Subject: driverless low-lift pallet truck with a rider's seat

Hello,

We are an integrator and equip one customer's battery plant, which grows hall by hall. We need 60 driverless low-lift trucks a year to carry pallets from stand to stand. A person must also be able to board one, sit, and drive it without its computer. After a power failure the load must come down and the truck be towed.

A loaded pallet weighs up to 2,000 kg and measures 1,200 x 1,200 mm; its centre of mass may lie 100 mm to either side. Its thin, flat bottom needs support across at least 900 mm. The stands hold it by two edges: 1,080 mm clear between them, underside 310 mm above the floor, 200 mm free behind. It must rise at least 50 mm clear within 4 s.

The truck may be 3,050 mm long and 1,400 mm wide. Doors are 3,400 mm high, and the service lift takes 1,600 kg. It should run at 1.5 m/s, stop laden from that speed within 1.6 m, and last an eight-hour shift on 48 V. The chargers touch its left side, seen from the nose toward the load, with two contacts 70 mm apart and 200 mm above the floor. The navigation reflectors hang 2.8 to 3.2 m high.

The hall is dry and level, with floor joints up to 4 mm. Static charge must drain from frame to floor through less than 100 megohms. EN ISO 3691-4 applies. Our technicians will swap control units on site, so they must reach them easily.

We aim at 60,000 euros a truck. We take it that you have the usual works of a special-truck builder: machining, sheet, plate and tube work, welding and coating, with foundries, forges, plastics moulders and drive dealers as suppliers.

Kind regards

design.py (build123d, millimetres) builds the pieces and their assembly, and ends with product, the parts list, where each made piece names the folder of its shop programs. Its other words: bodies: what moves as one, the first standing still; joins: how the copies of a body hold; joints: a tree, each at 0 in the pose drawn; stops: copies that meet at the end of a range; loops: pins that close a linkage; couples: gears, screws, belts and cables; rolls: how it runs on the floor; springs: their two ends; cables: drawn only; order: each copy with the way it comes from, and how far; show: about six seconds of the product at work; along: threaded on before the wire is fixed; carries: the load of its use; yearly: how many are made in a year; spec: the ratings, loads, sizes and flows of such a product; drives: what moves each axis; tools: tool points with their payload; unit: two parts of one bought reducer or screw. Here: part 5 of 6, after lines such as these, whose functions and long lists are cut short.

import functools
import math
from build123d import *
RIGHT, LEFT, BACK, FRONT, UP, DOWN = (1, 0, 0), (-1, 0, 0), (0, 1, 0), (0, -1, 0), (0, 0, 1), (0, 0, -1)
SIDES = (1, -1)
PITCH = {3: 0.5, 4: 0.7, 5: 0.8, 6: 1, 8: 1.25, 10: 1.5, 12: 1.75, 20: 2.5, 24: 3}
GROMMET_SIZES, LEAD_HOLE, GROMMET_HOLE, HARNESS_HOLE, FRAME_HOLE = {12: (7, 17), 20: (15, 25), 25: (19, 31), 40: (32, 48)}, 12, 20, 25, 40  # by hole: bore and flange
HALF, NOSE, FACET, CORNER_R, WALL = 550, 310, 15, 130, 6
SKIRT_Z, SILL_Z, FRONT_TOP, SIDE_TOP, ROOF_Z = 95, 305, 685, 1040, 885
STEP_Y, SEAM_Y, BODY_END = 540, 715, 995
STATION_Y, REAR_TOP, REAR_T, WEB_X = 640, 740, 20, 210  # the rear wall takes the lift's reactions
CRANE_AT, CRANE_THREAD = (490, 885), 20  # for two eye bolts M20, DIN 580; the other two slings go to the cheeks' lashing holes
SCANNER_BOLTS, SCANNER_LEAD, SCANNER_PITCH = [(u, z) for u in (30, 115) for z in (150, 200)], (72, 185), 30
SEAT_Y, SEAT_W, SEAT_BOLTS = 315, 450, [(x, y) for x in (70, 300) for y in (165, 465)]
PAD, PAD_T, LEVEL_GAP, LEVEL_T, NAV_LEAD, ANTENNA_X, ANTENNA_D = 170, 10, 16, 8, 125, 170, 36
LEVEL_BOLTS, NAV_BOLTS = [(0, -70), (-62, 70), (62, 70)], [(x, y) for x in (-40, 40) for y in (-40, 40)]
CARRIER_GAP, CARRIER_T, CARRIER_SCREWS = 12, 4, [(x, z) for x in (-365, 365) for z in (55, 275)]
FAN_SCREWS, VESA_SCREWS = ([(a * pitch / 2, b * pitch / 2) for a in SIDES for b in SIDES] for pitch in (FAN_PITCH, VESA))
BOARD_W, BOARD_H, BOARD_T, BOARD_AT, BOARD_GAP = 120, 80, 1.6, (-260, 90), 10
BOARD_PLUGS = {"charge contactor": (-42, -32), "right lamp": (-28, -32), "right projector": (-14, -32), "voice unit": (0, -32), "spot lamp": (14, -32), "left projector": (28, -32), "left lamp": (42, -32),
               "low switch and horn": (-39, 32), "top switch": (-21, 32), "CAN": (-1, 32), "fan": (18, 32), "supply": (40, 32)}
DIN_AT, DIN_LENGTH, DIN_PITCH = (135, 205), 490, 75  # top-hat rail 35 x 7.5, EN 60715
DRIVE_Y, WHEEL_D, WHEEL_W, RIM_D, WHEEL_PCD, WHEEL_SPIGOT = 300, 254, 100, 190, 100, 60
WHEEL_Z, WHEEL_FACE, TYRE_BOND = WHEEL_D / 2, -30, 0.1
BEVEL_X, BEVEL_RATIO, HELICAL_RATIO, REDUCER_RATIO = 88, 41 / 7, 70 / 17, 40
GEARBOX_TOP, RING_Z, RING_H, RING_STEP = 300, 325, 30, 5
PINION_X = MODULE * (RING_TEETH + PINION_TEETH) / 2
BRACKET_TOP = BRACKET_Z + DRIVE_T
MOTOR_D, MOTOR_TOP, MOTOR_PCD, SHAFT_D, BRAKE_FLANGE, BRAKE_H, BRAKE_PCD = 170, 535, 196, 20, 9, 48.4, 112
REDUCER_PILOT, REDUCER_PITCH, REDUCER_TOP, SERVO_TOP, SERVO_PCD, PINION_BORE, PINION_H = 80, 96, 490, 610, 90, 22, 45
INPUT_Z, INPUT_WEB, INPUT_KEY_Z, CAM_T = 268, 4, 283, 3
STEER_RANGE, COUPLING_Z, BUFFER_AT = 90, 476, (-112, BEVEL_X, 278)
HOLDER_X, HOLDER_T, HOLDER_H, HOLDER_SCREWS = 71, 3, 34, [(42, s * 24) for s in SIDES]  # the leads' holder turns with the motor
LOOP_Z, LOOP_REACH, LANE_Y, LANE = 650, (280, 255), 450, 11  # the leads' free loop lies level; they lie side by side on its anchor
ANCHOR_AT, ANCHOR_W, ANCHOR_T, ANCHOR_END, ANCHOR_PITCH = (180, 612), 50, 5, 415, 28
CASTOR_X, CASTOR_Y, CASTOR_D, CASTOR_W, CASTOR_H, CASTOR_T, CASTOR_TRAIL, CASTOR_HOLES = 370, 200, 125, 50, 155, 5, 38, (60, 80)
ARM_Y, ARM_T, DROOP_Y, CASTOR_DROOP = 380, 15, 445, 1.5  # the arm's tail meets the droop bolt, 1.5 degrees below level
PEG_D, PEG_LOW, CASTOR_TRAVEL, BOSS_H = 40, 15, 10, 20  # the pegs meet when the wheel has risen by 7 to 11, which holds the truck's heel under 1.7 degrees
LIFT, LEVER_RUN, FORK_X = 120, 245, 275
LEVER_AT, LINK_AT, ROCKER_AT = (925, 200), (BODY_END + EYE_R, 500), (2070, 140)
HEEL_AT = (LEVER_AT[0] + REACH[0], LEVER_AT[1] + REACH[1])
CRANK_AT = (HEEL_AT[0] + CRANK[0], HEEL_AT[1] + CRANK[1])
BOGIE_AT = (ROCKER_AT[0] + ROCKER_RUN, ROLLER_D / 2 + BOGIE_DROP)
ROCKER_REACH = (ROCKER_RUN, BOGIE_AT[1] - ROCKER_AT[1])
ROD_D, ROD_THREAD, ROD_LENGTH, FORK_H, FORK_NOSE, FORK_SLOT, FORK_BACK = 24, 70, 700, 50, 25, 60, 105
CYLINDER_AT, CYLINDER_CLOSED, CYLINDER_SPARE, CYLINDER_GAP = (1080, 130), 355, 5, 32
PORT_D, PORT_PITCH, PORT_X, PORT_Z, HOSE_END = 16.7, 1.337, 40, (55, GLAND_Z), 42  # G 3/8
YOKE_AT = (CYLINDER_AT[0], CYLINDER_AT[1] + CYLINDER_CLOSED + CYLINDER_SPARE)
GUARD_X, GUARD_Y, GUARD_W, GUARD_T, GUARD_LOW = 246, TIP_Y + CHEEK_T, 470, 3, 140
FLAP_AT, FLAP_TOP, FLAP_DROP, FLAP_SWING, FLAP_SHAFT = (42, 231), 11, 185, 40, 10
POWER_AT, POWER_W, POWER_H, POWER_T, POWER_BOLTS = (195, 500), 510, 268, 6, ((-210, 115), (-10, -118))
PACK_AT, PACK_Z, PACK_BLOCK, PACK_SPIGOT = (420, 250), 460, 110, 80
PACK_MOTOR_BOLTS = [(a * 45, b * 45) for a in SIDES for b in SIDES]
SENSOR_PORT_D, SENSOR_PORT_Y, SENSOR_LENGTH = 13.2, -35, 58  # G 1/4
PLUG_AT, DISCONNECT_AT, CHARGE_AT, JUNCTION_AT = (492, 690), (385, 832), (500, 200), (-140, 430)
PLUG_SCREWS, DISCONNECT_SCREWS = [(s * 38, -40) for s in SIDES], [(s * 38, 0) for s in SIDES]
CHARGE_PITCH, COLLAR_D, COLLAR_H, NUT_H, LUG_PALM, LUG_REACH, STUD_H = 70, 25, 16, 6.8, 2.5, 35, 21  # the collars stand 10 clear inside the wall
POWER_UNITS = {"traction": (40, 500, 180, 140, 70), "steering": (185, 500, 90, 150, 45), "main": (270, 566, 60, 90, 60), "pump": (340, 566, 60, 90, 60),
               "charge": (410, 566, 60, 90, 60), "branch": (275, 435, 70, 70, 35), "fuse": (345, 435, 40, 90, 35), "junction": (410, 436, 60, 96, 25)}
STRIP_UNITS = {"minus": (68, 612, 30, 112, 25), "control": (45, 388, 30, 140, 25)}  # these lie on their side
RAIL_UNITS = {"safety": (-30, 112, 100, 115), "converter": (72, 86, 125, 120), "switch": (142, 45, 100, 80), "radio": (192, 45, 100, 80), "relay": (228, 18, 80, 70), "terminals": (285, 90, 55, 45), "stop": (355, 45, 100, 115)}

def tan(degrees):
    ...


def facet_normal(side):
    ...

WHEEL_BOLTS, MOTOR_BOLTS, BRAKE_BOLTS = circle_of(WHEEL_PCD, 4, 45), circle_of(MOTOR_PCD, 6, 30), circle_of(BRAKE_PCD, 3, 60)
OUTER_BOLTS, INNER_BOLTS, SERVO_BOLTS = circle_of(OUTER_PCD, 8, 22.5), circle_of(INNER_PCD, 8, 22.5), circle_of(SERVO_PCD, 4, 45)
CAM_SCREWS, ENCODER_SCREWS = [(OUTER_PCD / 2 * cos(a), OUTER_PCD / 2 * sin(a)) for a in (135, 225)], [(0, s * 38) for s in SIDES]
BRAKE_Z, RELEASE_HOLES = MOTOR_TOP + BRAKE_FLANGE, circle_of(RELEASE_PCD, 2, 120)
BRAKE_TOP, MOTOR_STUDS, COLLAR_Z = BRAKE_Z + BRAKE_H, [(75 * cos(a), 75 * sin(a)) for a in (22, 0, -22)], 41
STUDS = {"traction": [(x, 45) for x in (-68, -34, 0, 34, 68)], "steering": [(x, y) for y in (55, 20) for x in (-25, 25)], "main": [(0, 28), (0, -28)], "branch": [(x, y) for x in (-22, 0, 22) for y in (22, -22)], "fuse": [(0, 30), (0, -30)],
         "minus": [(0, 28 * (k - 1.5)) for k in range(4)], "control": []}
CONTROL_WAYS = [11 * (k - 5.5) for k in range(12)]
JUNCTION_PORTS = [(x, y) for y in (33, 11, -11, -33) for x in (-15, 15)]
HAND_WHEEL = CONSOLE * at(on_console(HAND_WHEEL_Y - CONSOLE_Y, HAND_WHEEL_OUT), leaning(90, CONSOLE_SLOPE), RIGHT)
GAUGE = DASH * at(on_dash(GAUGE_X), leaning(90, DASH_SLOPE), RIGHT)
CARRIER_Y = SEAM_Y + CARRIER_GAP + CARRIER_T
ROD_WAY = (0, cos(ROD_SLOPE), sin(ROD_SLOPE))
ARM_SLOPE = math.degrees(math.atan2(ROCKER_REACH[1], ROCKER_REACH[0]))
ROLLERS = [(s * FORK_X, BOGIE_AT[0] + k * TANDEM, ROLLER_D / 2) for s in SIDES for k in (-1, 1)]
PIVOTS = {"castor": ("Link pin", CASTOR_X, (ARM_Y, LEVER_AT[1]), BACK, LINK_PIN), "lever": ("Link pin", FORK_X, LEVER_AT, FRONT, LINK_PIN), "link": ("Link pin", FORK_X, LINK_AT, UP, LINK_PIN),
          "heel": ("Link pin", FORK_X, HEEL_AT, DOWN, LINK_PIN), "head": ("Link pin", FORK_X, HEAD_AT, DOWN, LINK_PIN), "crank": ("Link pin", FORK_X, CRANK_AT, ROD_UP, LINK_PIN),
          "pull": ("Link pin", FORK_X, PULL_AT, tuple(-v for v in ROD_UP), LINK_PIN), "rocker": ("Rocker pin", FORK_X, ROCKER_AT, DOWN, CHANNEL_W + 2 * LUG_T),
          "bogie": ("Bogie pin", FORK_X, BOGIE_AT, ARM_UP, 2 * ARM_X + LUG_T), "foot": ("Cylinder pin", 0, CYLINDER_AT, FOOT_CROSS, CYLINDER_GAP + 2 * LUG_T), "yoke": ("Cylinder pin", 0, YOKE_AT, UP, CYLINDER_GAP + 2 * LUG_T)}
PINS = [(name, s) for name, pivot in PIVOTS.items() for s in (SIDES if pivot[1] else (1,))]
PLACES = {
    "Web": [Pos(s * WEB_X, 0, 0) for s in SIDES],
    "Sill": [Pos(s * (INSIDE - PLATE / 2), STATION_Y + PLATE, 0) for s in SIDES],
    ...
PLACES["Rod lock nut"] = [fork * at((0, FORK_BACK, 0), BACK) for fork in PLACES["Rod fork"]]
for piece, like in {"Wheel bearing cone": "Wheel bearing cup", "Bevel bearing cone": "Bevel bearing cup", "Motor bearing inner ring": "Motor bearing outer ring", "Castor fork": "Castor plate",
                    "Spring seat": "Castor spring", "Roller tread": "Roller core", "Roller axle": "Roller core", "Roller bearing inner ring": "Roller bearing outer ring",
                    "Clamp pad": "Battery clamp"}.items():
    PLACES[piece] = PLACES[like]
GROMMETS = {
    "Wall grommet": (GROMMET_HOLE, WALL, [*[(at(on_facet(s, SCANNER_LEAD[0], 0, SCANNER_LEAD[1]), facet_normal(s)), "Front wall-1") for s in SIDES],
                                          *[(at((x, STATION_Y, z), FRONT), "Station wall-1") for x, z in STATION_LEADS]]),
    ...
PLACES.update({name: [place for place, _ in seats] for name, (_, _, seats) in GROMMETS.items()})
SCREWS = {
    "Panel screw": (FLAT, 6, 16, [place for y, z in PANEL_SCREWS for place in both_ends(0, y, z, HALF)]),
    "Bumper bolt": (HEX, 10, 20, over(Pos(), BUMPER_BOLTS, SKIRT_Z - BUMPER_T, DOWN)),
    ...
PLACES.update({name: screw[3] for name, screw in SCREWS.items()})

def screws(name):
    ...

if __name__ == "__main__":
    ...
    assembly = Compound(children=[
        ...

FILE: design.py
        *screws("Reducer screw"),  # Reducer screw
        *screws("Servo screw"),  # Servo screw
        *screws("Pinion screw"),  # Pinion screw
        *screws("Drive bolt"),  # Drive bolt
        *screws("Castor bolt"),  # Castor bolt
        *screws("Droop bolt"),  # Droop bolt
        *screws("Axle screw"),  # Axle screw
        *screws("Deck screw"),  # Deck screw
        *screws("Lid screw"),  # Lid screw
        *screws("Rear scanner screw"),  # Rear scanner screw
        *screws("Junction screw"),  # Junction screw
        *screws("Top switch screw"),  # Top switch screw
        *screws("Low switch screw"),  # Low switch screw
        *screws("Tip scanner screw"),  # Tip scanner screw
        *screws("Guard screw"),  # Guard screw
        *screws("Guard stop screw"),  # Guard stop screw
        *screws("Clamp bolt"),  # Clamp bolt
        *screws("Slide screw"),  # Slide screw
        *screws("Plug screw"),  # Plug screw
        *screws("Disconnect screw"),  # Disconnect screw
        *screws("Charge screw"),  # Charge screw
        *screws("Pack motor screw"),  # Pack motor screw
        *screws("Pack bolt"),  # Pack bolt
        *screws("Pack foot screw"),  # Pack foot screw
        *screws("Power panel bolt"),  # Power panel bolt
        *screws("Power unit screw"),  # Power unit screw
    ])


# What the pieces are

RED, BLACK, DARK, ZINC, STEEL = "#a82333 paint", "#1b1b1f paint", "#26272c paint", "zinc steel", "steel"
S235, S355, DC01, C45, CRMO, ALU = "mild steel S235", "structural steel S355", "steel DC01", "steel C45", "alloy steel 42CrMo4", "aluminium 5052-H32"


def made(material, finish, *names):
    return {name: {"folder": name.lower().replace(" ", "_"), "material": material, "finish": finish} for name in names}


def bought(name, material, finish, grams, *threads):
    return {"bought": name, "material": material, "finish": finish, "grams": grams, **({"threads": [thread for some in threads for thread in some]} if threads else {})}


def tapped(d, points, z, depth, male=False, pitch=None):
    """Threads along z, from z to z + depth."""
    return [{"male": male, "d": d, "pitch": pitch or PITCH[d], "from": [x, y, z], "to": [x, y, z + depth]} for x, y in points]


def tapped_along(d, points, way, depth, pitch=None):
    return [{"male": False, "d": d, "pitch": pitch or PITCH[d], "from": list(point), "to": list(Vector(point) + Vector(way) * depth)} for point in points]


GEARBOX = "helical-bevel wheel gearbox 24.1:1 in oil, for 1,560 kg, with taper roller bearings 30208 and 32005 and lip seal"
MOTOR = "induction traction motor 48 V 2.5 kW 7.1 N m 3350 rpm, with temperature sensor"
BRAKE, ENCODER = "spring-applied holding brake 16 N m, coil 24 V 30 W, keyed hub, steel flange, holes for two release screws M5", "hollow-shaft incremental safety encoder 58 mm, bore 12, M12 8-pin"
RING = "slewing ring, four-point ball bearing 176 x 321 x 35, module 3, 105 teeth induction-hardened to 55 HRC, greased, lip seals"
REDUCER, SERVO_MOTOR = "two-stage planetary reducer 40:1, 120 N m", "servo motor 48 V 750 W 2.39 N m 3000 rpm, with absolute encoder"
CASTOR = "heavy-duty swivel castor, polyurethane wheel 125 x 50 on ball bearings, for 550 kg"
CYLINDER = "hydraulic lift cylinder, bore 50, rod 30, stroke 125, with eyes, 180 bar"
POWER_PACK = "hydraulic power pack 48 V 2 kW, 5 l/min, tank 1 l, relief valve 180 bar, check valve, 24 V lowering valve with manual override, flow regulator"
CELL_PACK = "lithium iron phosphate traction battery 48 V (51.2 V) 230 Ah, 16 sealed cells in a lidded steel tray, with protection and balancing (BMS), thermistors and CAN"
SEAT, SAFETY_SCANNER, SAFETY_SWITCH = "lift truck seat with seat switch", "safety laser scanner 270 degrees, 24 V 5 W", "inductive safety switch M12 x 1, range 3 mm, 24 V, M12 4-pin plug"
STOP, KEY_SWITCH = "emergency stop button 22 mm, 40 mm head, twist release, 2 NC, sealed, M12 plug, for panels to 6 mm", "key switch 22 mm, 3 positions, 4 contacts, sealed"
WHEEL_SENSOR, SPOT_LAMP = "steer-by-wire hand wheel with two-channel sensor and friction brake", "blue LED warning spot lamp 24 V 10 W"
PANEL_PC, CONTACTS = "touch screen 10 inch, 24 V 12 W, VESA 75", "charging contact block 100 A, two copper plates, with insulating collars"
ON_PLASTIC = [f"{name} screw" for name in ("Scanner", "Console", "Hand wheel", "Dash", "Gauge", "Gantry", "Fan", "Board", "Rear scanner", "Tip scanner", "Junction", "Top switch", "Low switch", "Plug", "Disconnect", "Charge", "Power unit", "Slide")]  # liquid thread lock would crack it
MIDDLE, SCANNER_HOLES = [(0, 0)], [(s * SCANNER_PITCH / 2, 0) for s in SIDES]

PIECES = {
    **made(S235, RED, "Front wall", "Right wall", "Left wall", "Station wall", "Roof", "Right panel", "Left panel", "Hood rail", "Stop guard", "Drive seat", "Spring guide", "Wheel bracket",
           "Right scanner bracket", "Left scanner bracket", "Seat hood", "Gear guard", "Stand foot", "Stand head", "Droop boss", "Crane boss", "Button bracket", "Battery guide", "Cable tray", "Rail doubler", "Stalk doubler"),
    **made(S355, RED, "Floor plate", "Cross rib", "Rear wall", "Web", "Sill", "Panel rail", "Steering stop", "Bumper tab", "Hanger lug", "Cylinder lug", "Lamp stand", "Grab handle"),
    **made(DC01, RED, "Cabinet shell", "Cabinet end", "Cabinet cover"),
    **made(S235, "#55524f paint", "Bumper plate", "Bumper band"),
    **made(S235, BLACK, "Post", "Strut", "Crossbar", "Top bar", "Camera post", "Post foot", "Post gusset", "Scanner pad", "Projector bracket", "Screen stalk", "Pack bracket"),
    **made(S235, DARK, "Fork channel", "Cheek", "Middle rib", "Outer rib", "Tip plate", "Scanner shelf", "Switch flag", "Bulkhead lid", "Guard base", "Guard flap", "Spring seat"),
    **made(S355, DARK, "Face plate", "Face rib", "Top rail", "Heel lug", "Link lug", "Yoke", "Rocker boss", "Lever", "Torsion tube", "Upper link", "Rocker hub", "Rocker crank", "Rocker arm", "Castor arm", "Castor eye"),
    **made(S235, "#b4b6ba paint", "Deck"),
    **made(S235, ZINC, "Steering cam", "Castor shim", "Clamp heel", "Battery clamp", "Pinion washer", "Lead holder", "Lead anchor"),
    **made(S355, ZINC, "Drive bracket", "Bogie plate"),
    **made(C45, ZINC, "Rod fork", "Pull rod", "Guard shaft", "Wheel hub"),
    **made(C45, STEEL, "Roller core", "Roller axle"),
    **made(CRMO, "ground steel", "Link pin", "Rocker pin", "Bogie pin", "Cylinder pin"),
    **made("case-hardening steel 16MnCr5", STEEL, "Steering pinion"),
    **made("stainless steel 304", "polished stainless steel", "Hip rail"),
    **made(ALU, "aluminium", "Levelling plate", "Carrier panel", "Power panel"),
    **made("ABS", "#15151b plastic", "Console", "Dash"),
    **made("acetal (POM)", "white plastic", "Slide strip"),
    **made("rubber NR", "black rubber", "Floor mat", "Clamp pad"),
    **made("TPU", "#b5442c plastic", "Roller tread"),
    **made("spring steel", STEEL, "Castor spring", "Guard spring"),
    **made("FR4", "green", "IO board"),
    **{name: {"bought": f"{standard} M{thread}x{length}" + (" with locking patch" if name in [*ON_PLASTIC, "Brake release screw"] else " with thread lock")} for name, (standard, thread, length, _) in SCREWS.items()},
    **{name: {"bought": size} for name, size in {
        "Set screw": "ISO4026 M4x4", "Contact nut": "ISO4032 M8", "Levelling nut": "ISO4032 M8", "Droop nut": "ISO4032 M12", "Rod lock nut": "ISO4035 M24", "Switch nut": "ISO4035 M12x1", "Clinch nut": "CLINCH M5", "Carrier standoff": "STANDOFF M5x12", "Board standoff": "STANDOFF M3x10",
        "Guard nut": "CLINCH M5", "Tip sensor nut": "ISO4035 M12x1", "Guard clip": "DIN6799 8", "Roller bearing outer ring": "BEARING 6204", "Roller bearing inner ring": "BEARING 6204"}.items()},
    **{name: bought("flanged composite bush 25 x 28 x 21.5, flange 35", "steel strip lined with bronze and PTFE", "tin-plated steel", 24) for name in ("Lever bush", "Link bush", "Rocker bush", "Castor bush")},
    "Bogie bush": bought("flanged composite bush 25 x 28 x 16.5, flange 35", "steel strip lined with bronze and PTFE", "tin-plated steel", 20),
    "Spring pin": bought("spring pin 8 x 50, ISO 8752", "spring steel", "blackened steel", 11),
    "Hand wheel sleeve": bought("spacer sleeve 5.3 x 10 x 2.5", STEEL, ZINC, 1),
    "Roller shim": bought("shim ring 20 x 28 x 2, steel, DIN 988", STEEL, STEEL, 5),
    **{name: bought("parallel key DIN 6885 A 6 x 6 x 18", C45, STEEL, 5) for name in ("Motor key", "Servo key")},
    "Pinion key": bought("parallel key DIN 6885 A 6 x 6 x 32", C45, STEEL, 9),
    "Drive tyre": bought("antistatic polyurethane tyre 254 x 100, 93 Shore A, under 10 megohms from tread to hub, cast on the hub by a wheel coverer", "polyurethane", "#b5442c plastic", 2400),  # drains the frame's charge to the floor
    "Gearbox housing": bought(GEARBOX, "ductile iron", "grey paint", 22000, tapped(8, MOTOR_BOLTS, GEARBOX_TOP, -10), tapped(10, OUTER_BOLTS, RING_Z, -24)),
    "Wheel shaft": bought(GEARBOX, STEEL, STEEL, 5000, tapped_along(12, [(WHEEL_FACE, y, WHEEL_Z + z) for y, z in WHEEL_BOLTS], RIGHT, 15)),
    "Wheel shaft seal": bought(GEARBOX, "rubber NBR", "black rubber", 40),
    **{name: bought(GEARBOX, STEEL, STEEL, grams) for name, grams in {"Bevel shaft": 3100, "Input pinion": 100, "Wheel bearing cup": 139, "Wheel bearing cone": 281, "Bevel bearing cup": 45, "Bevel bearing cone": 70}.items()},
    "Traction motor case": bought(MOTOR, "aluminium", "grey paint", 5000, tapped(6, BRAKE_BOLTS, MOTOR_TOP, -16)),
    "Traction motor stator": bought(MOTOR, "copper", "copper", 12000),
    "Traction motor rotor": bought(MOTOR, STEEL, STEEL, 7500, tapped(6, MIDDLE, INPUT_Z + INPUT_WEB, 16)),
    **{name: bought(MOTOR, STEEL, STEEL, grams) for name, grams in {"Motor bearing outer ring": 70, "Motor bearing inner ring": 36}.items()},
    "Brake flange": bought(BRAKE, STEEL, STEEL, 790),
    "Brake body": bought(BRAKE, STEEL, ZINC, 2350, tapped(4, ENCODER_SCREWS + HOLDER_SCREWS, BRAKE_H, -10), tapped(5, RELEASE_HOLES, 16, -6.8)),
    "Brake disc": bought(BRAKE, STEEL, "black linings", 255),
    "Traction encoder": bought(ENCODER, "aluminium", "yellow paint", 220),
    "Traction encoder hub": bought(ENCODER, STEEL, STEEL, 80, tapped_along(4, [(-12, 0, COLLAR_Z)], RIGHT, 6)),
    "Slewing outer ring": bought(RING, f"hardened {CRMO}", STEEL, 7300, tapped(4, CAM_SCREWS, RING_H, -10)),
    "Slewing inner ring": bought(RING, STEEL, STEEL, 4800, tapped(10, INNER_BOLTS, RING_H + RING_STEP, -22)),
    **{name: bought(SAFETY_SWITCH, "brass", "nickel", 30, tapped(12, MIDDLE, 0, 45, True, 1)) for name in ("Steering switch", "Tip sensor")},
    "Steering buffer": bought("rubber buffer 20 x 15, M6 stud", "rubber NR", "black rubber", 14, tapped(6, MIDDLE, 0, -18, True)),
    "Reducer housing": bought(REDUCER, STEEL, "black paint", 2200, tapped(6, SERVO_BOLTS, REDUCER_TOP, -14)),
    "Reducer output": bought(REDUCER, STEEL, STEEL, 1400, tapped(8, MIDDLE, RING_Z + 1, 21)),
    "Reducer input": bought(REDUCER, STEEL, STEEL, 100, tapped_along(4, [(-13.9, 0, COUPLING_Z)], RIGHT, 4.4)),
    "Steering motor case": bought(SERVO_MOTOR, "aluminium", "black paint", 1900),
    "Steering motor rotor": bought(SERVO_MOTOR, STEEL, STEEL, 1000),
    "Steering encoder": bought(SERVO_MOTOR, "aluminium", "#c0281e plastic", 150),
    "Castor plate": bought(CASTOR, ZINC, ZINC, 450),
    "Castor fork": bought(CASTOR, ZINC, ZINC, 750),
    "Castor wheel": bought(CASTOR, "polyurethane", "#b5442c plastic", 900),
    "Cylinder barrel": bought(CYLINDER, STEEL, "grey paint", 3497, tapped_along(PORT_D, [(PORT_X, 0, z) for z in PORT_Z], LEFT, 12, PORT_PITCH)),
    "Cylinder rod": bought(CYLINDER, "steel, hard chromed", "chrome", 2437),
    "Power pack": bought(POWER_PACK, "aluminium", "aluminium", 4600, tapped_along(10, [(s * 30, -PACK_BLOCK / 2 - 10, 0) for s in SIDES], BACK, 20), tapped(6, PACK_MOTOR_BOLTS, 27.5, -14),
                         tapped_along(PORT_D, [(-25, PACK_BLOCK / 2 + 22, 0)], FRONT, 12, PORT_PITCH), tapped_along(SENSOR_PORT_D, [(-PACK_BLOCK / 2, SENSOR_PORT_Y, 0)], RIGHT, 13, PORT_PITCH)),
    "Pressure sensor": bought("pressure transmitter 250 bar, G 1/4, 0.5 to 4.5 V, M12 plug", "stainless steel", "stainless steel", 60, tapped(SENSOR_PORT_D, MIDDLE, 0, -11, True, PORT_PITCH)),
    **{name: bought(sold, STEEL, ZINC, grams, tapped(PORT_D, MIDDLE, 0, -11, True, PORT_PITCH)) for name, (sold, grams) in {
        "Pack hose end": ("crimped hose end DN6, swivel stud G 3/8 with seal", 80), "Cylinder hose end": ("crimped hose end DN6, swivel stud G 3/8 with seal and hose-burst valve", 95),
        "Breather": ("breather plug G 3/8 with sintered filter", 30)}.items()},
    "Power pack motor": bought(POWER_PACK, STEEL, "black paint", 7500),
    "Battery tray": bought(CELL_PACK, STEEL, "grey paint", 38000),
    "Battery cells": bought(CELL_PACK, "prismatic cells in aluminium cans", "blue plastic", 76000),
    "Battery lid": bought(CELL_PACK, STEEL, "grey paint", 6000),
    "Battery plug": bought("battery connector 160 A, plug and socket, with handle and auxiliary contacts", "PC", "blue plastic", 500),
    "Cable lug": bought("crimped cable lug 25 mm2 for M8, DIN 46235", "copper", "tin-plated copper", 14),
    "Charge block": bought(CONTACTS, "PA6", "black plastic", 300),
    "Charge contact": bought(CONTACTS, "copper", "copper", 200, tapped(8, MIDDLE, -22, -26, True)),
    "Traction controller": bought("AC traction controller 48 V 250 A, CAN, with key input and precharge, safe torque off, 5 V analogue inputs and low-side coil drivers", "aluminium", "black plastic", 1700),
    "Steering controller": bought("steer-by-wire servo controller 48 V 60 A, CAN, with key input and precharge, safe torque off and hand wheel input", "aluminium", "black plastic", 700),
    "Contactor": bought("sealed DC contactor 48 V 250 A, 24 V coil, guided auxiliary contact", "PA6", "dark grey plastic", 550),
    "Disconnect switch": bought("panel-mounted battery disconnect switch 48 V 250 A, push to open", "PA6", "red plastic", 450, tapped(5, DISCONNECT_SCREWS, 0, 12)),
    "Main fuse": bought("strip fuse 160 A in a holder", "PA6", "white plastic", 150),
    "Branch fuses": bought("holder with three bolted fuses, 80 V: 40 A, 100 A and 15 A", "PA6", "white plastic", 160),
    "Negative bus bar": bought("bus bar 300 A with four studs M8, on an insulating base", "PA6", "black plastic", 260),
    "Control terminals": bought("terminal strip with 12 double ways and two fuses of 5 A", "PA6", "grey plastic", 140),
    **{name: bought("M12 distribution box 24 V, 8 ports, with terminals", "PA6", "yellow plastic", 200) for name in ("Nose junction box", "Platform junction box")},
    "Safety edge": bought("conductive rubber safety edge 25 x 50, made to the bumper's shape", "rubber EPDM", "#2a2728 rubber", 1500),
    **{name: bought(SAFETY_SCANNER, "PC", "black plastic", 400, tapped(5, SCANNER_HOLES, 0, 10)) for name in ("Safety scanner", "Tip scanner")},
    "Rear scanner": bought("obstacle laser scanner, 24 V 6 W", "PC", "black plastic", 800, tapped(5, SCANNER_HOLES, 0, 10)),
    "Navigation scanner": bought("navigation laser scanner 360 degrees, 24 V 36 W", "aluminium", "#2a5c9a paint", 2400, tapped(6, NAV_BOLTS, 0, 12)),
    "Camera": bought("3D camera, 24 V 5 W", "aluminium", "black paint", 200),
    "Signal lamp": bought("LED signal lamp 24 V 3 W", "PC", "#1b1b28 plastic", 70),
    "Line projector": bought("blue LED line projector 24 V 8 W", "aluminium", "black paint", 300, tapped_along(6, [(0, -21, 0)], BACK, 12)),
    "Voice unit": bought("voice unit with speaker 24 V 10 W", "ABS", "black plastic", 300),
    "Antenna": bought("WLAN vehicle antenna 2.4 and 5 GHz, with coaxial lead", "ASA", "black plastic", 90),
    "Tube plug": bought("ribbed plug for square tube 50 x 50, walls 3 to 4.5", "LDPE", "black plastic", 15),
    "Spot lamp": bought(SPOT_LAMP, "aluminium", "#1c2466 paint", 450, tapped(8, MIDDLE, 0, 14)),
    "Spot lens": bought(SPOT_LAMP, "PC", "#cfe0ff plastic", 40),
    "Emergency stop button": bought(STOP, "PA6", "#8c1420 plastic", 60, tapped(22, MIDDLE, -0.5, -15.5, True, 1.5)),
    "Emergency stop nut": bought(STOP, "PA6", "grey plastic", 4, tapped(22, MIDDLE, 0, 6, False, 1.5)),
    "Key switch": bought(KEY_SWITCH, "PA6", "black plastic", 55, tapped(22, MIDDLE, -0.5, -15.5, True, 1.5)),
    "Key switch nut": bought(KEY_SWITCH, "PA6", "grey plastic", 4, tapped(22, MIDDLE, 0, 6, False, 1.5)),
    **{name: bought(sold, "PA6", finish, 45, tapped(22, MIDDLE, -0.5, -15.5, True, 1.5)) for name, (sold, finish) in {
        "Direction switch": ("rotary selector 22 mm, 3 positions, maintained, sealed", "grey plastic"), "Lift switch": ("rotary selector 22 mm, 3 positions, spring return, sealed", "light grey plastic"),
        "Push button": ("momentary button 22 mm, sealed", "black plastic")}.items()},
    "Control nut": bought("ring nut M22 x 1.5", "PA6", "grey plastic", 4, tapped(22, MIDDLE, 0, 6, False, 1.5)),
    "Seat cushion": bought(SEAT, "steel pan, upholstered", "#151a14 plastic", 5500, tapped(8, [(x, y - SEAT_Y) for x, y in SEAT_BOLTS], 0, 20)),
    "Seat back": bought(SEAT, "steel frame, upholstered", "#17171a plastic", 4000),
    "Hand wheel sensor": bought(WHEEL_SENSOR, "aluminium", "black paint", 450),
    "Hand wheel": bought(WHEEL_SENSOR, "polyurethane on steel", "#20232e plastic", 700),
    "Pedal": bought("electronic floor pedal, 5 V, two channels", "PA6", "black plastic", 450),
    "Battery gauge": bought("battery gauge and hour meter 48 V", "ABS", "light grey plastic", 150, tapped(4, [(s * 28, 0) for s in SIDES], 0, 9)),
    "Screen": bought(PANEL_PC, "aluminium", "#27333d paint", 1500, tapped(4, VESA_SCREWS, 0, 10)),
    "Screen glass": bought(PANEL_PC, "glass", "#c9d6de plastic", 110),
    "Fan": bought("axial fan 80 x 80 x 25, 24 V 2 W, with threaded corners", "PBT", "black plastic", 85, tapped(4, FAN_SCREWS, 0, 25)),
    "Computer": bought("fanless industrial computer 24 V 40 W, three CAN ports and Ethernet", "aluminium", "dark grey paint", 1600),
    "Inertial sensor": bought("inertial sensor, CAN, 24 V 1 W", "aluminium", "orange paint", 110),
    "DIN rail": bought("top-hat rail 35 x 7.5, EN 60715", STEEL, ZINC, 160),
    "Safety controller": bought("safety controller 24 V 8 W, with rail clip", "PA6", "yellow plastic", 600),
    "DC converter": bought("isolated DC converter 48 V to 24 V 480 W, with remote switching and rail clip", "aluminium", "aluminium", 1300),
    "Network switch": bought("Ethernet switch 8 ports, 24 V 4 W, passes 24 V to its devices, with rail clip", "PA6", "dark grey plastic", 300),
    "Radio client": bought("WLAN client 24 V 5 W, with rail clip", "PA6", "blue plastic", 250),
    "Hold relay": bought("off-delay timer relay 24 to 240 V, with rail clip", "PA6", "white plastic", 70),
    "Safety relay": bought("two-channel safety relay 24 V, force-guided contacts, 3 instant and 2 delayed, with feedback and rail clip", "PA6", "yellow plastic", 350),
    "Terminal blocks": bought("fused terminal block, 10 ways, with a 0 V level and rail clip", "PA6", "grey plastic", 250),
    **{name: bought("inductive limit switch, flat, range 8 mm, 24 V", "PBT", "yellow plastic", 30) for name in ("Top switch", "Low switch")},
    **{name: bought(f"push-in cable grommet for a hole of {hole} in a wall of {wall}, bore {GROMMET_SIZES[hole][0]}", "rubber EPDM", "black rubber", round(hole * (wall + 8) / 100))
       for name, (hole, wall, _) in GROMMETS.items()},
    "Cable clip": bought("adhesive cable clip", "PA6", "black plastic", 4),
}
PIECES["Droop boss"]["threads"] = tapped(12, MIDDLE, 0, BOSS_H)
PIECES["Crane boss"]["threads"] = tapped(CRANE_THREAD, MIDDLE, 0, BOSS_H)
PIECES["Scanner pad"]["threads"] = tapped(8, LEVEL_BOLTS, 0, PAD_T)
PIECES["Rod fork"]["threads"] = tapped_along(ROD_D, [(0, FORK_BACK, 0)], FRONT, FORK_BACK - FORK_SLOT)
PIECES["Pull rod"]["threads"] = [thread for s in SIDES for thread in tapped(ROD_D, MIDDLE, s * ROD_LENGTH / 2, s * (4 - ROD_THREAD), True)]

# How the pieces hold together and move

def every(*names):
    return [f"{name}-{k + 1}" for name in names for k in range(len(PLACES.get(name, [name])))]


def some(name, *numbers):
    return [f"{name}-{k}" for k in numbers]


def share(k, parts, *names):
    """The copies of one side (0 right, 1 left, of 2 parts) or of one roller (of 4 parts)."""
    return [copy for name in names for copies in [every(name)] for copy in copies[k * len(copies) // parts:(k + 1) * len(copies) // parts]]


def pin_of(pivot, k=0):
    """A pivot's pin and its spring pin."""
    place, kind = PINS.index((pivot, SIDES[k])), PIVOTS[pivot][0]
    return [f"{kind}-{sum(PIVOTS[name][0] == kind for name, _ in PINS[:place + 1])}", f"Spring pin-{place + 1}"]


def joined(how, copies, to):
    """Joins copies to one other, or in even shares to several."""
    to = [to] if isinstance(to, str) else to
    return [[copy, to[k * len(to) // len(copies)], how] for k, copy in enumerate(copies)]


def hinge(name, on, moves, point, axis=RIGHT, **more):
    return {"name": name, "type": "hinge", "on": on, "moves": moves, "at": list(point), "axis": list(axis), **more}


HANDS = list(enumerate(("right", "left")))
ROLLER_NAMES = [f"{hand} {end} roller" for _, hand in HANDS for end in ("front", "rear")]
WALLS = ["Right wall-1", "Left wall-1"]
RAIL_MODULES = every("Safety controller", "DC converter", "Network switch", "Radio client", "Hold relay", "Terminal blocks", "Safety relay")
CASTOR_SWING = round(math.degrees(math.atan(CASTOR_TRAVEL / (ARM_Y - CASTOR_Y + PEG_D / 2))), 1)


def lifted(height):
    """The lift at a height, with the bogies level on the floor."""
    swing = round(math.degrees(math.asin((height - ROCKER_REACH[1]) / math.hypot(*ROCKER_REACH))) + ARM_SLOPE, 2)
    return {"lift": height, "right bogie": swing, "left bogie": swing}


BODIES = {
    "chassis": ["Floor plate-1"],
    "drive unit": every("Gearbox housing", "Wheel shaft seal", "Wheel bearing cup", "Bevel bearing cup", "Traction motor case", "Traction motor stator", "Motor bearing outer ring", "Brake flange", "Brake body",
                        "Lead holder", "Holder screw", "Traction encoder", "Slewing outer ring", "Steering cam", "Motor screw", "Brake screw", "Encoder screw", "Outer ring bolt", "Cam screw"),
    "drive wheel": every("Wheel hub", "Drive tyre", "Wheel shaft", "Wheel bearing cone", "Wheel bolt"),
    "bevel shaft": every("Bevel shaft", "Bevel bearing cone"),
    "traction rotor": every("Traction motor rotor", "Input pinion", "Input screw", "Motor key", "Motor bearing inner ring", "Brake disc", "Traction encoder hub") + ["Set screw-1"],
    "pinion": every("Steering pinion", "Pinion key", "Pinion washer", "Pinion screw", "Reducer output"),
    "steering rotor": every("Steering motor rotor", "Servo key", "Reducer input") + ["Set screw-2"],
    "hand wheel": every("Hand wheel"),
    "barrel": every("Cylinder barrel", "Cylinder hose end", "Breather"),
    "ram": every("Cylinder rod"),
    "lever": every("Lever", "Torsion tube", "Lever bush"),
    "platform": [*every("Face plate", "Cheek", "Fork channel", "Rocker boss", "Middle rib", "Outer rib", "Tip plate", "Heel lug", "Face rib", "Yoke", "Switch flag", "Top rail", "Bulkhead lid", "Lid grommet", "Deck", "Rear scanner",
                        "Platform junction box", "Cable clip", "Guard base", "Guard shaft", "Guard clip", "Guard spring", "Tip sensor", "Tip sensor nut", "Deck screw", "Lid screw", "Rear scanner screw", "Junction screw", "Guard screw",
                        "Guard nut", "Guard stop screw", "Guard grommet", "Scanner shelf", "Tip scanner", "Tip scanner screw", "Rib grommet"),
                 *some("Link lug", 5, 6, 7, 8), *pin_of("yoke"), *[copy for pivot in ("heel", "head", "rocker") for k, _ in HANDS for copy in pin_of(pivot, k)]],
    **{f"{hand} {name}": copies for k, hand in HANDS for name, copies in {
        "castor arm": share(k, 2, "Castor arm", "Castor eye", "Spring seat", "Castor bush", "Castor shim", "Castor plate", "Castor bolt"),
        "castor fork": share(k, 2, "Castor fork"),
        "castor wheel": share(k, 2, "Castor wheel"),
        "link": share(k, 2, "Upper link", "Link bush"),
        "rod": share(k, 2, "Pull rod", "Rod fork", "Rod lock nut") + pin_of("crank", k) + pin_of("pull", k),
        "rocker": share(k, 2, "Rocker hub", "Rocker crank", "Rocker arm", "Rocker bush") + pin_of("bogie", k),
        "bogie": share(k, 2, "Bogie plate", "Bogie bush", "Roller axle", "Roller bearing inner ring", "Roller shim", "Axle screw"),
        "flap": share(k, 2, "Guard flap")}.items()},
    **{name: share(k, 4, "Roller core", "Roller tread", "Roller bearing outer ring") for k, name in enumerate(ROLLER_NAMES)},
}

JOINS = [
    *joined("weld", every("Front wall", "Right wall", "Left wall", "Cross rib", "Station wall", "Rear wall", "Web", "Sill", "Hanger lug", "Spring guide", "Droop boss", "Drive seat", "Battery guide"), "Floor plate-1"),
    *joined("weld", [*WALLS, *every("Web"), "Hood rail-1", *some("Bumper tab", 1, 3)], "Front wall-1"),
    *joined("weld", [*WALLS, *every("Web", "Sill")], "Cross rib-1"),
    *joined("weld", [*WALLS, "Roof-1", "Hood rail-2"], "Station wall-1"),
    *joined("weld", [*every("Sill", "Cylinder lug", "Roof"), *some("Link lug", 1, 2, 3, 4), *some("Hanger lug", 5, 6, 7, 8)], "Rear wall-1"),
    *joined("weld", [*WALLS, *every("Panel rail", "Cable tray", "Crane boss", "Button bracket")], "Roof-1"),
    *joined("weld", ["Hood rail-3", "Stop guard-1", "Bumper tab-2"], "Right wall-1"),
    *joined("weld", ["Grab handle-1", "Wheel bracket-1", "Stop guard-2", "Bumper tab-4"], "Left wall-1"),
    *joined("weld", every("Steering stop"), "Web-2"),
    *[[f"{name}-{k + 1}", wall, "snap"] for name, (_, _, seats) in GROMMETS.items() for k, (_, wall) in enumerate(seats)],
    ["Bumper band-1", "Bumper plate-1", "weld"], ["Safety edge-1", "Bumper band-1", "glue"], *joined("weld", every("Gear guard", "Rail doubler"), "Seat hood-1"), ["Floor mat-1", "Floor plate-1", "glue"],
    *joined("weld", every("Stand foot", "Stand head"), "Lamp stand-1"),
    *[join for name in ("Post foot", "Post gusset", "Strut") for join in joined("weld", every(name), every("Post"))],
    *joined("weld", every("Post gusset"), every("Post foot")),
    *joined("weld", every("Post", "Camera post"), "Crossbar-1"),
    *joined("weld", every("Strut", "Scanner pad"), "Top bar-1"),
    ["Tube plug-1", "Camera post-1", "press"],
    *joined("weld", every("Cabinet end", "Stalk doubler"), "Cabinet shell-1"),
    *joined("press", every("Clinch nut", "Carrier standoff"), "Cabinet shell-1"),  # self-clinching parts are drawn without their knurl and undercut
    *joined("press", every("Board standoff"), "Carrier panel-1"),
    *joined("clamp", RAIL_MODULES, "DIN rail-1"),
    ["Drive tyre-1", "Wheel hub-1", "glue"],  # cast onto the blasted and primed hub
    *joined("weld", every("Castor eye"), every("Castor arm")),
    *joined("weld", every("Spring seat"), every("Castor arm")),
    *joined("weld", every("Lever"), "Torsion tube-1"),
    *joined("weld", every("Rocker crank"), every("Rocker hub")),
    *joined("weld", every("Rocker arm"), every("Rocker hub")),
    *joined("press", every("Castor bush"), every("Castor eye")),
    *joined("press", every("Lever bush"), every("Lever")),
    *joined("press", every("Link bush"), every("Upper link")),
    *joined("press", every("Rocker bush"), ["Rocker hub-1", "Rocker crank-1", "Rocker hub-2", "Rocker crank-2"]),
    *joined("press", every("Bogie bush"), every("Bogie plate")),
    *[[*pin_of(name, SIDES.index(s))[::-1], "press"] for name, s in PINS],
    *joined("overmould", every("Roller tread"), every("Roller core")),
    *joined("press", every("Roller bearing outer ring"), every("Roller core")),
    *joined("weld", [*every("Cheek", "Fork channel", "Heel lug", "Face rib", "Yoke", "Top rail"), *some("Link lug", 5, 6, 7, 8)], "Face plate-1"),
    *joined("weld", every("Cheek", "Fork channel", "Scanner shelf"), "Tip plate-1"),
    *joined("weld", every("Cheek", "Face rib", "Yoke"), "Top rail-1"), ["Switch flag-1", "Yoke-2", "weld"],
    *[join for channel in every("Fork channel") for join in joined("weld", every("Middle rib"), channel)],
    *[join for name in ("Fork channel", "Cheek") for join in joined("weld", every("Outer rib"), every(name))],
    *joined("weld", every("Rocker boss"), every("Fork channel")),
    *joined("glue", every("Cable clip"), every("Fork channel")),
    *joined("press", every("Guard nut"), every("Guard base")),
    *joined("glue", every("Clamp pad"), every("Battery clamp")),
]

JOINTS = [
    hinge("steer", "chassis", "drive unit", (0, DRIVE_Y, RING_Z), UP, range=[-STEER_RANGE, STEER_RANGE]),  # the controller ends the turn; the rubber buffers stand beyond
    hinge("travel", "drive unit", "drive wheel", (0, DRIVE_Y, WHEEL_Z)),
    hinge("bevel shaft", "drive unit", "bevel shaft", (BEVEL_X, DRIVE_Y, 235), UP),
    hinge("traction rotor", "drive unit", "traction rotor", (0, DRIVE_Y, 417), UP),
    hinge("pinion", "chassis", "pinion", (PINION_X, DRIVE_Y, BRACKET_TOP), UP),
    hinge("steering rotor", "chassis", "steering rotor", (PINION_X, DRIVE_Y, 550), UP),
    hinge("hand wheel", "chassis", "hand wheel", HAND_WHEEL.position, Plane(HAND_WHEEL).z_dir, holds_by=["Hand wheel-1", "Hand wheel sensor-1"]),
    hinge("cylinder foot", "chassis", "barrel", (0, *CYLINDER_AT)),
    {"name": "lift", "type": "slide", "on": "barrel", "moves": "ram", "at": [0, *YOKE_AT], "axis": UP, "range": [0, LIFT]},  # the top switch cuts the pump just before the piston meets the gland
    hinge("lever", "chassis", "lever", (0, *LEVER_AT)),
    hinge("heel", "lever", "platform", (0, *HEEL_AT)),
    *[joint for k, hand in HANDS for x, castor in [(SIDES[k] * FORK_X, SIDES[k] * CASTOR_X)] for joint in (
        hinge(f"{hand} castor arm", "chassis", f"{hand} castor arm", (castor, ARM_Y, LEVER_AT[1]), LEFT, range=[-CASTOR_DROOP, CASTOR_SWING], holds_by="load"),  # the floor bears against its spring; it droops into a dip
        hinge(f"{hand} castor swivel", f"{hand} castor arm", f"{hand} castor fork", (castor, CASTOR_Y, CASTOR_H - 10), UP),
        hinge(f"{hand} castor wheel", f"{hand} castor fork", f"{hand} castor wheel", (castor, CASTOR_Y - CASTOR_TRAIL, CASTOR_D / 2)),
        hinge(f"{hand} link", "chassis", f"{hand} link", (x, *LINK_AT)),
        hinge(f"{hand} rod", "lever", f"{hand} rod", (x, *CRANK_AT)),
        hinge(f"{hand} rocker", "platform", f"{hand} rocker", (x, *ROCKER_AT)),
        hinge(f"{hand} bogie", f"{hand} rocker", f"{hand} bogie", (x, *BOGIE_AT), range=[-5, lifted(LIFT)["right bogie"] + 5], after={"lift": LIFT}, holds_by="load"),  # the floor keeps it level
        hinge(f"{hand} flap", "platform", f"{hand} flap", (SIDES[k] * GUARD_X, GUARD_Y + FLAP_AT[0], FLAP_AT[1]), LEFT, range=[0, FLAP_SWING]))],
    *[hinge(name, name.split()[0] + " bogie", name, roller) for name, roller in zip(ROLLER_NAMES, ROLLERS)],
]


# The order of assembly

def put(copies, way=UP, travel=1000):
    return {"put": [copies] if isinstance(copies, str) else copies, "from": list(way), "travel": travel}


def led(copies, *moves):
    """A step with several moves (way, length), from the place outward."""
    return {"put": [copies] if isinstance(copies, str) else copies, "path": [[v * length for v in way] for way, length in moves]}


def driven(name, *numbers, travel=None, back=False, then=()):
    """Steps that bring copies in along their own axes, after the moves that lead there."""
    steps, travel = {}, travel or SCREWS[name][2] + 5
    for k in numbers or range(1, len(PLACES[name]) + 1):
        steps.setdefault(tuple(round(-v if back else v, 4) for v in Plane(PLACES[name][k - 1]).z_dir), []).append(f"{name}-{k}")
    return [led(copies, (way, travel), *then) if then else put(copies, way, travel) for way, copies in steps.items()]


def numbers_of(k, parts, name):
    return [int(copy.rpartition("-")[2]) for copy in share(k, parts, name)]


def pinned(pivot, back=False, then=(), past=0):
    """The pins of a pivot on both sides, and then their spring pins. A pin that has to go past a rib comes the spring pin's way."""
    kind, x, _, _, length = PIVOTS[pivot]
    pairs = [[int(copy.rpartition("-")[2]) for copy in pin_of(pivot, k)] for k in range(2 if x else 1)]
    return [*driven(kind, *[pin for pin, _ in pairs], travel=length + 5 + past, back=back, then=then if past else ()), *driven("Spring pin", *[cross for _, cross in pairs], travel=70, then=then)]


def group(name, first, *steps):
    return {"group": name, "steps": [{"put": [first] if isinstance(first, str) else first}, *steps]}


def outward(name, travel):
    return [put(share(k, 2, name), (SIDES[k], 0, 0), travel) for k, _ in HANDS]


# Each weldment is coated before bushes, grommets and bought parts go onto it.
CHASSIS_STEPS = [
    {"put": ["Floor plate-1"]}, put("Cross rib-1", DOWN, 250), put(every("Web", "Hanger lug", "Spring guide", "Droop boss"), DOWN, 250), put(every("Steering stop"), DOWN, 250),
    put(every("Drive seat", "Station wall", "Battery guide"), UP, 100), put("Rear wall-1", BACK, 100), put([*some("Link lug", 1, 2, 3, 4), *every("Cylinder lug")], BACK, 150),
    # The frame's pivots are drilled and reamed here, from its open sides. Sills and walls follow.
    put(every("Sill"), DOWN, 250), put("Front wall-1", FRONT, 100), put("Right wall-1", RIGHT, 150), put("Left wall-1", LEFT, 150),
    put(every("Panel rail", "Hood rail"), UP, 400), group("roof", "Roof-1", put(every("Cable tray", "Crane boss"), DOWN, 20), put("Button bracket-1", UP, 20)), put("@roof", UP, 350), *outward("Stop guard", 30), put(every("Bumper tab"), DOWN, 30),
    put(every("Grab handle", "Wheel bracket"), UP, 400), *driven("Steering buffer", travel=25), *driven("Wall grommet", travel=15), *driven("Frame grommet", travel=20), *driven("Rear grommet", travel=30),
]
CASTOR_STEPS = [put(every("Droop nut"), DOWN, 250), *driven("Droop bolt")] + [step for k, hand in HANDS for step in (
    group(f"{hand} castor", share(k, 2, "Castor arm"), put(share(k, 2, "Castor eye", "Spring seat"), UP, 30), *driven("Castor bush", *numbers_of(k, 2, "Castor bush"), travel=25)),
    put(share(k, 2, "Castor spring"), DOWN, 200), put(f"@{hand} castor", DOWN, 200))] + [
    *pinned("castor"), put(some("Castor shim", 2, 4), DOWN, 160), put(some("Castor shim", 1, 3), DOWN, 160), *[put(share(k, 2, "Castor plate", "Castor fork", "Castor wheel"), DOWN, 160) for k, _ in HANDS],
    *[step for way, numbers in ((RIGHT, (1, 2, 5, 6)), (LEFT, (3, 4, 7, 8))) for step in driven("Castor bolt", *numbers, travel=20.5, then=[(way, 25), (DOWN, 200)])]]
POWER_STEPS = [
    group("power panel", "Power panel-1", put(every("Traction controller", "Steering controller", "Contactor", "Branch fuses", "Main fuse", "Negative bus bar", "Control terminals", "Nose junction box"), FRONT, 20), *driven("Power unit screw")),
    led("@power panel", (FRONT, 125), (UP, 700)), *driven("Power panel bolt", travel=140, then=[(UP, 700)]),
    group("wheel", "Wheel hub-1", put("Drive tyre-1", LEFT, 110)),  # poured in a mould round the hub
    group("traction motor", every("Traction motor case", "Traction motor stator", "Traction motor rotor", "Motor bearing outer ring", "Motor bearing inner ring"), put("Brake flange-1", UP, 110), put(every("Motor key"), RIGHT, 10),
          put("Input pinion-1", DOWN, 30), *driven("Input screw"), put(every("Brake body", "Brake disc"), UP, 90), *driven("Brake screw"), put("Lead holder-1", RIGHT, 20), *driven("Holder screw"),
          put(every("Traction encoder", "Traction encoder hub"), UP, 40), *driven("Encoder screw"), put("Set screw-1", LEFT, 10)),
    group("steering drive", every("Reducer housing", "Reducer output", "Reducer input"), put("Pinion key-1", RIGHT, 10), put("Steering pinion-1", DOWN, 50), put("Pinion washer-1", DOWN, 10),
          *driven("Pinion screw"), group("steering motor", every("Steering motor case", "Steering motor rotor", "Steering encoder"), put("Servo key-1", RIGHT, 10)), put("@steering motor", UP, 40), *driven("Servo screw"), put("Set screw-2", LEFT, 40)),
    group("drive unit", every("Gearbox housing", "Wheel shaft", "Wheel shaft seal", "Wheel bearing cup", "Wheel bearing cone", "Bevel shaft", "Bevel bearing cup", "Bevel bearing cone"),
          put("@wheel", LEFT, 120), *driven("Wheel bolt"), put("@traction motor", UP, 80), *driven("Motor screw"), put(every("Slewing outer ring", "Slewing inner ring"), UP, 350), *driven("Outer ring bolt"),
          put("Steering cam-1", UP, 20), *driven("Cam screw"), put("Drive bracket-1", UP, 300), *driven("Inner ring bolt"), *driven("Steering switch", travel=30), *driven("Switch nut", travel=45), put("@steering drive", UP, 80), *driven("Reducer screw"), *driven("Brake release screw")),
    put("@drive unit", UP, 1100), *driven("Drive bolt"), led("Lead anchor-1", (FRONT, 50), (UP, 600)), *driven("Anchor screw", travel=60, then=[(LEFT, 55), (UP, 600)]),
    group("power pack", every("Power pack", "Power pack motor"), *driven("Pack motor screw"), put("Pack hose end-1", BACK, 20), put("Pressure sensor-1", LEFT, 20), put("Pack bracket-1", FRONT, 20), *driven("Pack bolt")),
    put("@power pack", UP, 800), *driven("Pack foot screw"),
    led("Disconnect switch-1", (BACK, 40), (DOWN, 100), (BACK, 80), (RIGHT, 300)), *driven("Disconnect screw"),
    led("Battery plug-1", (BACK, 80), (RIGHT, 300)), *driven("Plug screw", travel=90, then=[(RIGHT, 300)]),
    group("charging block", every("Charge block", "Charge contact"), put(some("Contact nut", 1, 2), RIGHT, 25)), put("@charging block", LEFT, 45), *driven("Charge screw"),
    put(every("Cable lug"), RIGHT, 25), put(some("Contact nut", 3, 4), RIGHT, 25),
    *driven("Emergency stop button", 1, 2, travel=60), *driven("Emergency stop nut", 1, 2, travel=150, back=True, then=[(UP, 600)]), put("Key switch-1", FRONT, 50), put("Key switch nut-1", BACK, 50),
]
LIFT_STEPS = [
    group("lever", "Torsion tube-1", *outward("Lever", 20), *driven("Lever bush", travel=25)), put("@lever", DOWN, 250), *pinned("lever"),
    *[step for k, hand in HANDS for step in (group(f"{hand} link", share(k, 2, "Upper link"), *driven("Link bush", *numbers_of(k, 2, "Link bush"), travel=25)), put(f"@{hand} link", BACK, 150))], *pinned("link"),
    put("Top switch-1", BACK, 20), *driven("Top switch screw"), put("Low switch-1", BACK, 60), *driven("Low switch screw"),
    put(every("Cylinder barrel", "Cylinder rod"), BACK, 100), *pinned("foot"), put(every("Cylinder hose end", "Breather"), RIGHT, 20),
    *[step for k, hand in HANDS for rollers in [(2 * k, 2 * k + 1)] for step in (
        *[group(ROLLER_NAMES[n], share(n, 4, "Roller core"), {**put(share(n, 4, "Roller tread")), "in_place": "poured"},
                *[put([f"Roller bearing {ring} ring-{2 * n + end + 1}" for ring in ("outer", "inner")], (SIDES[end], 0, 0), 20) for end in (0, 1)],
                put(share(n, 4, "Roller axle"), RIGHT, 130), *driven("Roller shim", *numbers_of(n, 4, "Roller shim"), travel=10)) for n in rollers],
        group(f"{hand} bogie", f"Bogie plate-{2 * k + 1}", put([f"@{ROLLER_NAMES[n]}" for n in rollers], LEFT, 20), put(f"Bogie plate-{2 * k + 2}", LEFT, 20),
              *driven("Bogie bush", *numbers_of(k, 2, "Bogie bush"), travel=20), *driven("Axle screw", *numbers_of(k, 2, "Axle screw"))),
        group(f"{hand} rocker", share(k, 2, "Rocker hub"), put(share(k, 2, "Rocker crank"), RIGHT, 120), put(f"Rocker arm-{2 * k + 1}", (SIDES[k], 0, 0), 50), put(f"Rocker arm-{2 * k + 2}", (-SIDES[k], 0, 0), 50),
              *driven("Rocker bush", *numbers_of(k, 2, "Rocker bush"), travel=25), put(f"@{hand} bogie", DOWN, 100), *driven("Bogie pin", k + 1, travel=190), *driven("Spring pin", PINS.index(("bogie", SIDES[k])) + 1, travel=60)),
        group(f"{hand} rod", share(k, 2, "Pull rod"), *[step for n in numbers_of(k, 2, "Rod fork") for step in (*driven("Rod lock nut", n, travel=70, back=True), put(f"Rod fork-{n}", [v * (1 - n % 2 * 2) for v in ROD_WAY], 60))]),
        group(f"{hand} guard", share(k, 2, "Guard base"), *driven("Guard nut", *numbers_of(k, 2, "Guard nut"), travel=10), *driven("Guard grommet", k + 1, travel=10), put(share(k, 2, "Tip sensor"), LEFT, 20),
              put(share(k, 2, "Tip sensor nut"), LEFT, 70), put(share(k, 2, "Guard spring"), BACK, 80), put(share(k, 2, "Guard flap"), BACK, 80), put(share(k, 2, "Guard shaft"), RIGHT, 500),
              put(share(k, 2, "Guard clip"), DOWN, 30), *driven("Guard stop screw", *numbers_of(k, 2, "Guard stop screw"))),
        group(f"{hand} channel", share(k, 2, "Fork channel"), put(share(k, 2, "Rocker boss"), DOWN, 50)))],
    group("bulkhead", "Face plate-1", put([*every("Heel lug", "Face rib", "Yoke"), *some("Link lug", 5, 6, 7, 8)], FRONT, 320)),
    # The pivots of the bulkhead and of each channel are drilled and reamed here, before top rail, ribs and cheeks close them in.
    group("platform", "@bulkhead", put([f"@{hand} channel" for _, hand in HANDS], BACK, 50), put(every("Middle rib", "Outer rib"), DOWN, 200), put("Tip plate-1", BACK, 50), put("Scanner shelf-1", UP, 150),
          *outward("Cheek", 30), put("Top rail-1", UP, 50), put("Switch flag-1", FRONT, 50), put(every("Cable clip"), DOWN, 200), *driven("Rib grommet", travel=15), put("Platform junction box-1", FRONT, 300), *driven("Junction screw"),
          put([f"@{hand} guard" for _, hand in HANDS], BACK, 100), *driven("Guard screw"), put("Tip scanner-1", DOWN, 20), *driven("Tip scanner screw"),
          *[put(f"@{hand} rocker", DOWN, 200) for _, hand in HANDS], *pinned("rocker", back=True), *[put(f"@{hand} rod", [-v for v in ROD_WAY], 1200) for _, hand in HANDS], *pinned("pull")),
    put("@platform", BACK, 400), *pinned("heel"), *pinned("crank", then=[(FRONT, 130), (UP, 700)]), *pinned("head", then=[(FRONT, 170), (UP, 700)], past=30), *pinned("yoke"),
    group("lid", "Bulkhead lid-1", put("Rear scanner-1", UP, 20), *driven("Rear scanner screw"), *driven("Lid grommet", travel=10)), put("@lid", UP, 400), *driven("Lid screw"), put("Deck-1", UP, 400), *driven("Deck screw"),
]
TOP_STEPS = [
    group("carrier", "Carrier panel-1", *driven("Board standoff", travel=15, back=True), put(every("IO board", "Computer", "Inertial sensor", "DIN rail"), BACK, 20), *driven("Module screw"), *driven("Board screw"),
          *[put(module, RIGHT, DIN_LENGTH) for module in RAIL_MODULES]),  # each clips on, and off, from the front
    group("screen", every("Screen", "Screen glass"), put("Screen stalk-1", BACK, 20), *driven("Screen screw")),
    group("cabinet", "Cabinet shell-1", *driven("Clinch nut", travel=10), *driven("Carrier standoff", travel=15, back=True), *outward("Cabinet end", 20),
          led("Stalk doubler-1", (DOWN, 40), (BACK, 200)), *driven("Cabinet grommet", travel=10)),
    put("@cabinet", UP, 200), *driven("Cabinet bolt", travel=100, then=[(BACK, 300)]), put("@carrier", BACK, 200), *driven("Carrier screw"), put("@screen", UP, 20), *driven("Stalk screw"),
    group("cover", "Cabinet cover-1", put("Fan-1", FRONT, 20), *driven("Fan screw")), put("@cover", BACK, 100), *driven("Cover screw"),
    *driven("Emergency stop button", 3, travel=60), *driven("Emergency stop nut", 3, travel=60, back=True, then=[(FRONT, 100)]), *driven("Push button", 2, travel=50), *driven("Control nut", 4, travel=50, back=True, then=[(FRONT, 100)]),
    group("dash", "Dash-1", put("Battery gauge-1", Plane(GAUGE).z_dir, 20), *driven("Gauge screw")), led("@dash", (Plane(GAUGE).z_dir, 60), (FRONT, 130)), *driven("Dash screw"),
    group("gantry", "Crossbar-1", *outward("Post", 30), put(every("Post foot", "Camera post"), DOWN, 30), *outward("Post gusset", 30), put(every("Strut"), UP, 60), put("Top bar-1", UP, 60), put("Scanner pad-1", UP, 30),
          put("Tube plug-1", DOWN, 20), *driven("Gantry grommet", travel=10), *driven("Projector grommet", travel=10), *outward("Signal lamp", 20), *outward("Projector bracket", 20), put("Camera-1", BACK, 20), put("Voice unit-1", RIGHT, 20), put("Antenna-1", DOWN, 20), *driven("Gantry screw"),
          *outward("Line projector", 60), *driven("Projector screw"), *driven("Levelling bolt"), put(some("Levelling nut", 1, 2, 3), UP, 40),
          group("navigation head", "Levelling plate-1", put("Navigation scanner-1", UP, 20), *driven("Navigation screw")), put("@navigation head", UP, 40), put(some("Levelling nut", 4, 5, 6), UP, 20)),
    put("@gantry", UP, 700), *driven("Gantry bolt"),
]
FINISH_STEPS = [
    led(every("Slide strip"), (UP, 10), (RIGHT, 1100)), *driven("Slide screw", travel=40, then=[(RIGHT, 1100)]), put(every("Battery tray", "Battery cells", "Battery lid"), RIGHT, 1100), *outward("Clamp heel", 60),
    *[step for k, hand in HANDS for out in [((SIDES[k], 0, 0), 100)] for step in (group(f"{hand} clamp", share(k, 2, "Battery clamp"), put(share(k, 2, "Clamp pad"), DOWN, 10)), led(f"@{hand} clamp", (UP, 10), out),
                                                                                 *driven("Clamp bolt", *numbers_of(k, 2, "Clamp bolt"), then=[out]))],
    put("Right panel-1", RIGHT, 20), put("Left panel-1", LEFT, 20), *driven("Panel screw"),
    led(every("Pedal"), (UP, 100), (RIGHT, 150), (FRONT, 700)), *driven("Pedal screw", travel=120, then=[(RIGHT, 150), (FRONT, 700)]), put("Floor mat-1", UP, 20),
    group("console", "Console-1", put(["Direction switch-1", "Lift switch-1", "Push button-1"], RIGHT, 50), *driven("Control nut", 1, 2, 3, travel=50, back=True)),
    put("@console", RIGHT, 200), *driven("Console screw", travel=200, then=[(UP, 600)]), *driven("Hand wheel sleeve", travel=10), put(every("Hand wheel sensor", "Hand wheel"), Plane(HAND_WHEEL).z_dir, 50), *driven("Hand wheel screw"),
    group("hood", "Seat hood-1", put("Gear guard-1", LEFT, 20), put("Rail doubler-1", DOWN, 20), put(every("Seat cushion", "Seat back"), UP, 20), put("Hip rail-1", UP, 20), *driven("Seat screw"), *driven("Hip rail screw")),
    led("@hood", (UP, 120), (LEFT, 115), (FRONT, 900)), *driven("Hood screw"),
    group("spot", "Lamp stand-1", put(every("Stand foot", "Stand head"), RIGHT, 60), put(every("Spot lamp", "Spot lens"), UP, 20), *driven("Spot screw")), put("@spot", LEFT, 100), *driven("Stand screw"),
    group("bumper", "Bumper plate-1", put("Bumper band-1", DOWN, 20), put("Safety edge-1", FRONT, 300)), put("@bumper", DOWN, 100), *driven("Bumper bolt"),
    put("Right scanner bracket-1", facet_normal(1), 30), put("Left scanner bracket-1", facet_normal(-1), 30), *driven("Scanner bracket screw"),
    put("Safety scanner-1", facet_normal(1), 100), put("Safety scanner-2", facet_normal(-1), 100), *driven("Scanner screw"),
]


# Cables and the hose

def lead(d, *path, finish="black rubber", bend=None):
    """A cable along corners, bent at a radius of its own or of 3.6 diameters. A body's name carries the corners after it."""
    body, corners = "chassis", []
    for item in path:
        if isinstance(item, str):
            body = item
        else:
            corners.append((body, Vector(item)))
    ways = [(b - a).normalized() for (_, a), (_, b) in zip(corners, corners[1:])]
    points = [(*corners[0], ways[0])]
    for (body, corner), before, after in zip(corners[1:], ways, ways[1:]):
        reach = (bend or 3.6 * d) * tan(before.get_angle(after) / 2)
        points += [(body, corner - before * reach, before), (body, corner + after * reach, after)] if reach > 0.1 else [(body, corner, after)]
    return {"d": d, "finish": finish, "through": [[body, list(point), list(way)] for body, point, way in points + [(*corners[-1], ways[-1])]]}


def stud(unit, k, y):
    """A terminal stud on the power panel, and the corner in front of it."""
    x, z, _, _, deep = POWER_UNITS[unit]
    u, v = STUDS.get(unit, STUDS["main"])[k]
    return [(x + u, STATION_Y - POWER_T - deep - STUD_H, z + v), (x + u, y, z + v)]


def minus(k, y):
    x, z, _, _, deep = STRIP_UNITS["minus"]
    return [(x + STUDS["minus"][k][1], out, z) for out in (STATION_Y - POWER_T - deep - STUD_H, y)]


def control(k, y):
    x, z, _, _, deep = STRIP_UNITS["control"]
    return [(x + CONTROL_WAYS[k], out, z) for out in (STATION_Y - POWER_T - deep + 3, y)]


def steering_loop(lane, x, z=LOOP_Z):
    """From x along the anchor, and round the free loop toward the drive unit. Lanes count outward."""
    out = lane * LANE
    return [(x, LANE_Y + out, z), (ANCHOR_AT[0], LANE_Y + out, z), (LOOP_REACH[0] + out, LANE_Y + out, z), (LOOP_REACH[0] + out, LOOP_REACH[1] - out, z), "drive unit"]


def plug(pole, z):
    """A pole of the battery plug, and a corner above or below it."""
    out, end = (35, 70) if z > PLUG_AT[1] else (27, -75)
    return [(PLUG_AT[0] - 12 * pole, STATION_Y + WALL + out, high) for high in (PLUG_AT[1] + end, z)]


def disconnect(side, z):
    return [(DISCONNECT_AT[0] + 20 * side, STATION_Y + WALL + 30, high) for high in (DISCONNECT_AT[1] - 44, z)]


def signal(unit, u, y, v=0):
    x, z, _, high, deep = POWER_UNITS[unit]
    return [(x + u, out, z - high / 2 + 21 + v) for out in (STATION_Y - POWER_T - deep - 14, y)]


def port(k, y, box=POWER_UNITS["junction"][:2], face=STATION_Y - POWER_T):
    u, v = JUNCTION_PORTS[k]
    return [(box[0] + u, out, box[1] + v) for out in (face - POWER_UNITS["junction"][4] - 14, y)]


def terminal(unit, k, end, y=870):
    """A terminal in the upper (1) or lower (-1) row of a module on the rail."""
    x, wide, high, deep = RAIL_UNITS[unit]
    return [(x + 9 * (k - (wide // 9 - 1) / 2), out, ROOF_Z + DIN_AT[1] + end * (high / 2 - 7)) for out in (CARRIER_Y + deep - 17, y)]


def board(plug, y):
    u, v = BOARD_PLUGS[plug]
    return [(BOARD_AT[0] - u, out, ROOF_Z + BOARD_AT[1] + v) for out in (SEAM_Y + CARRIER_GAP + BOARD_GAP + BOARD_T + 8, y)]
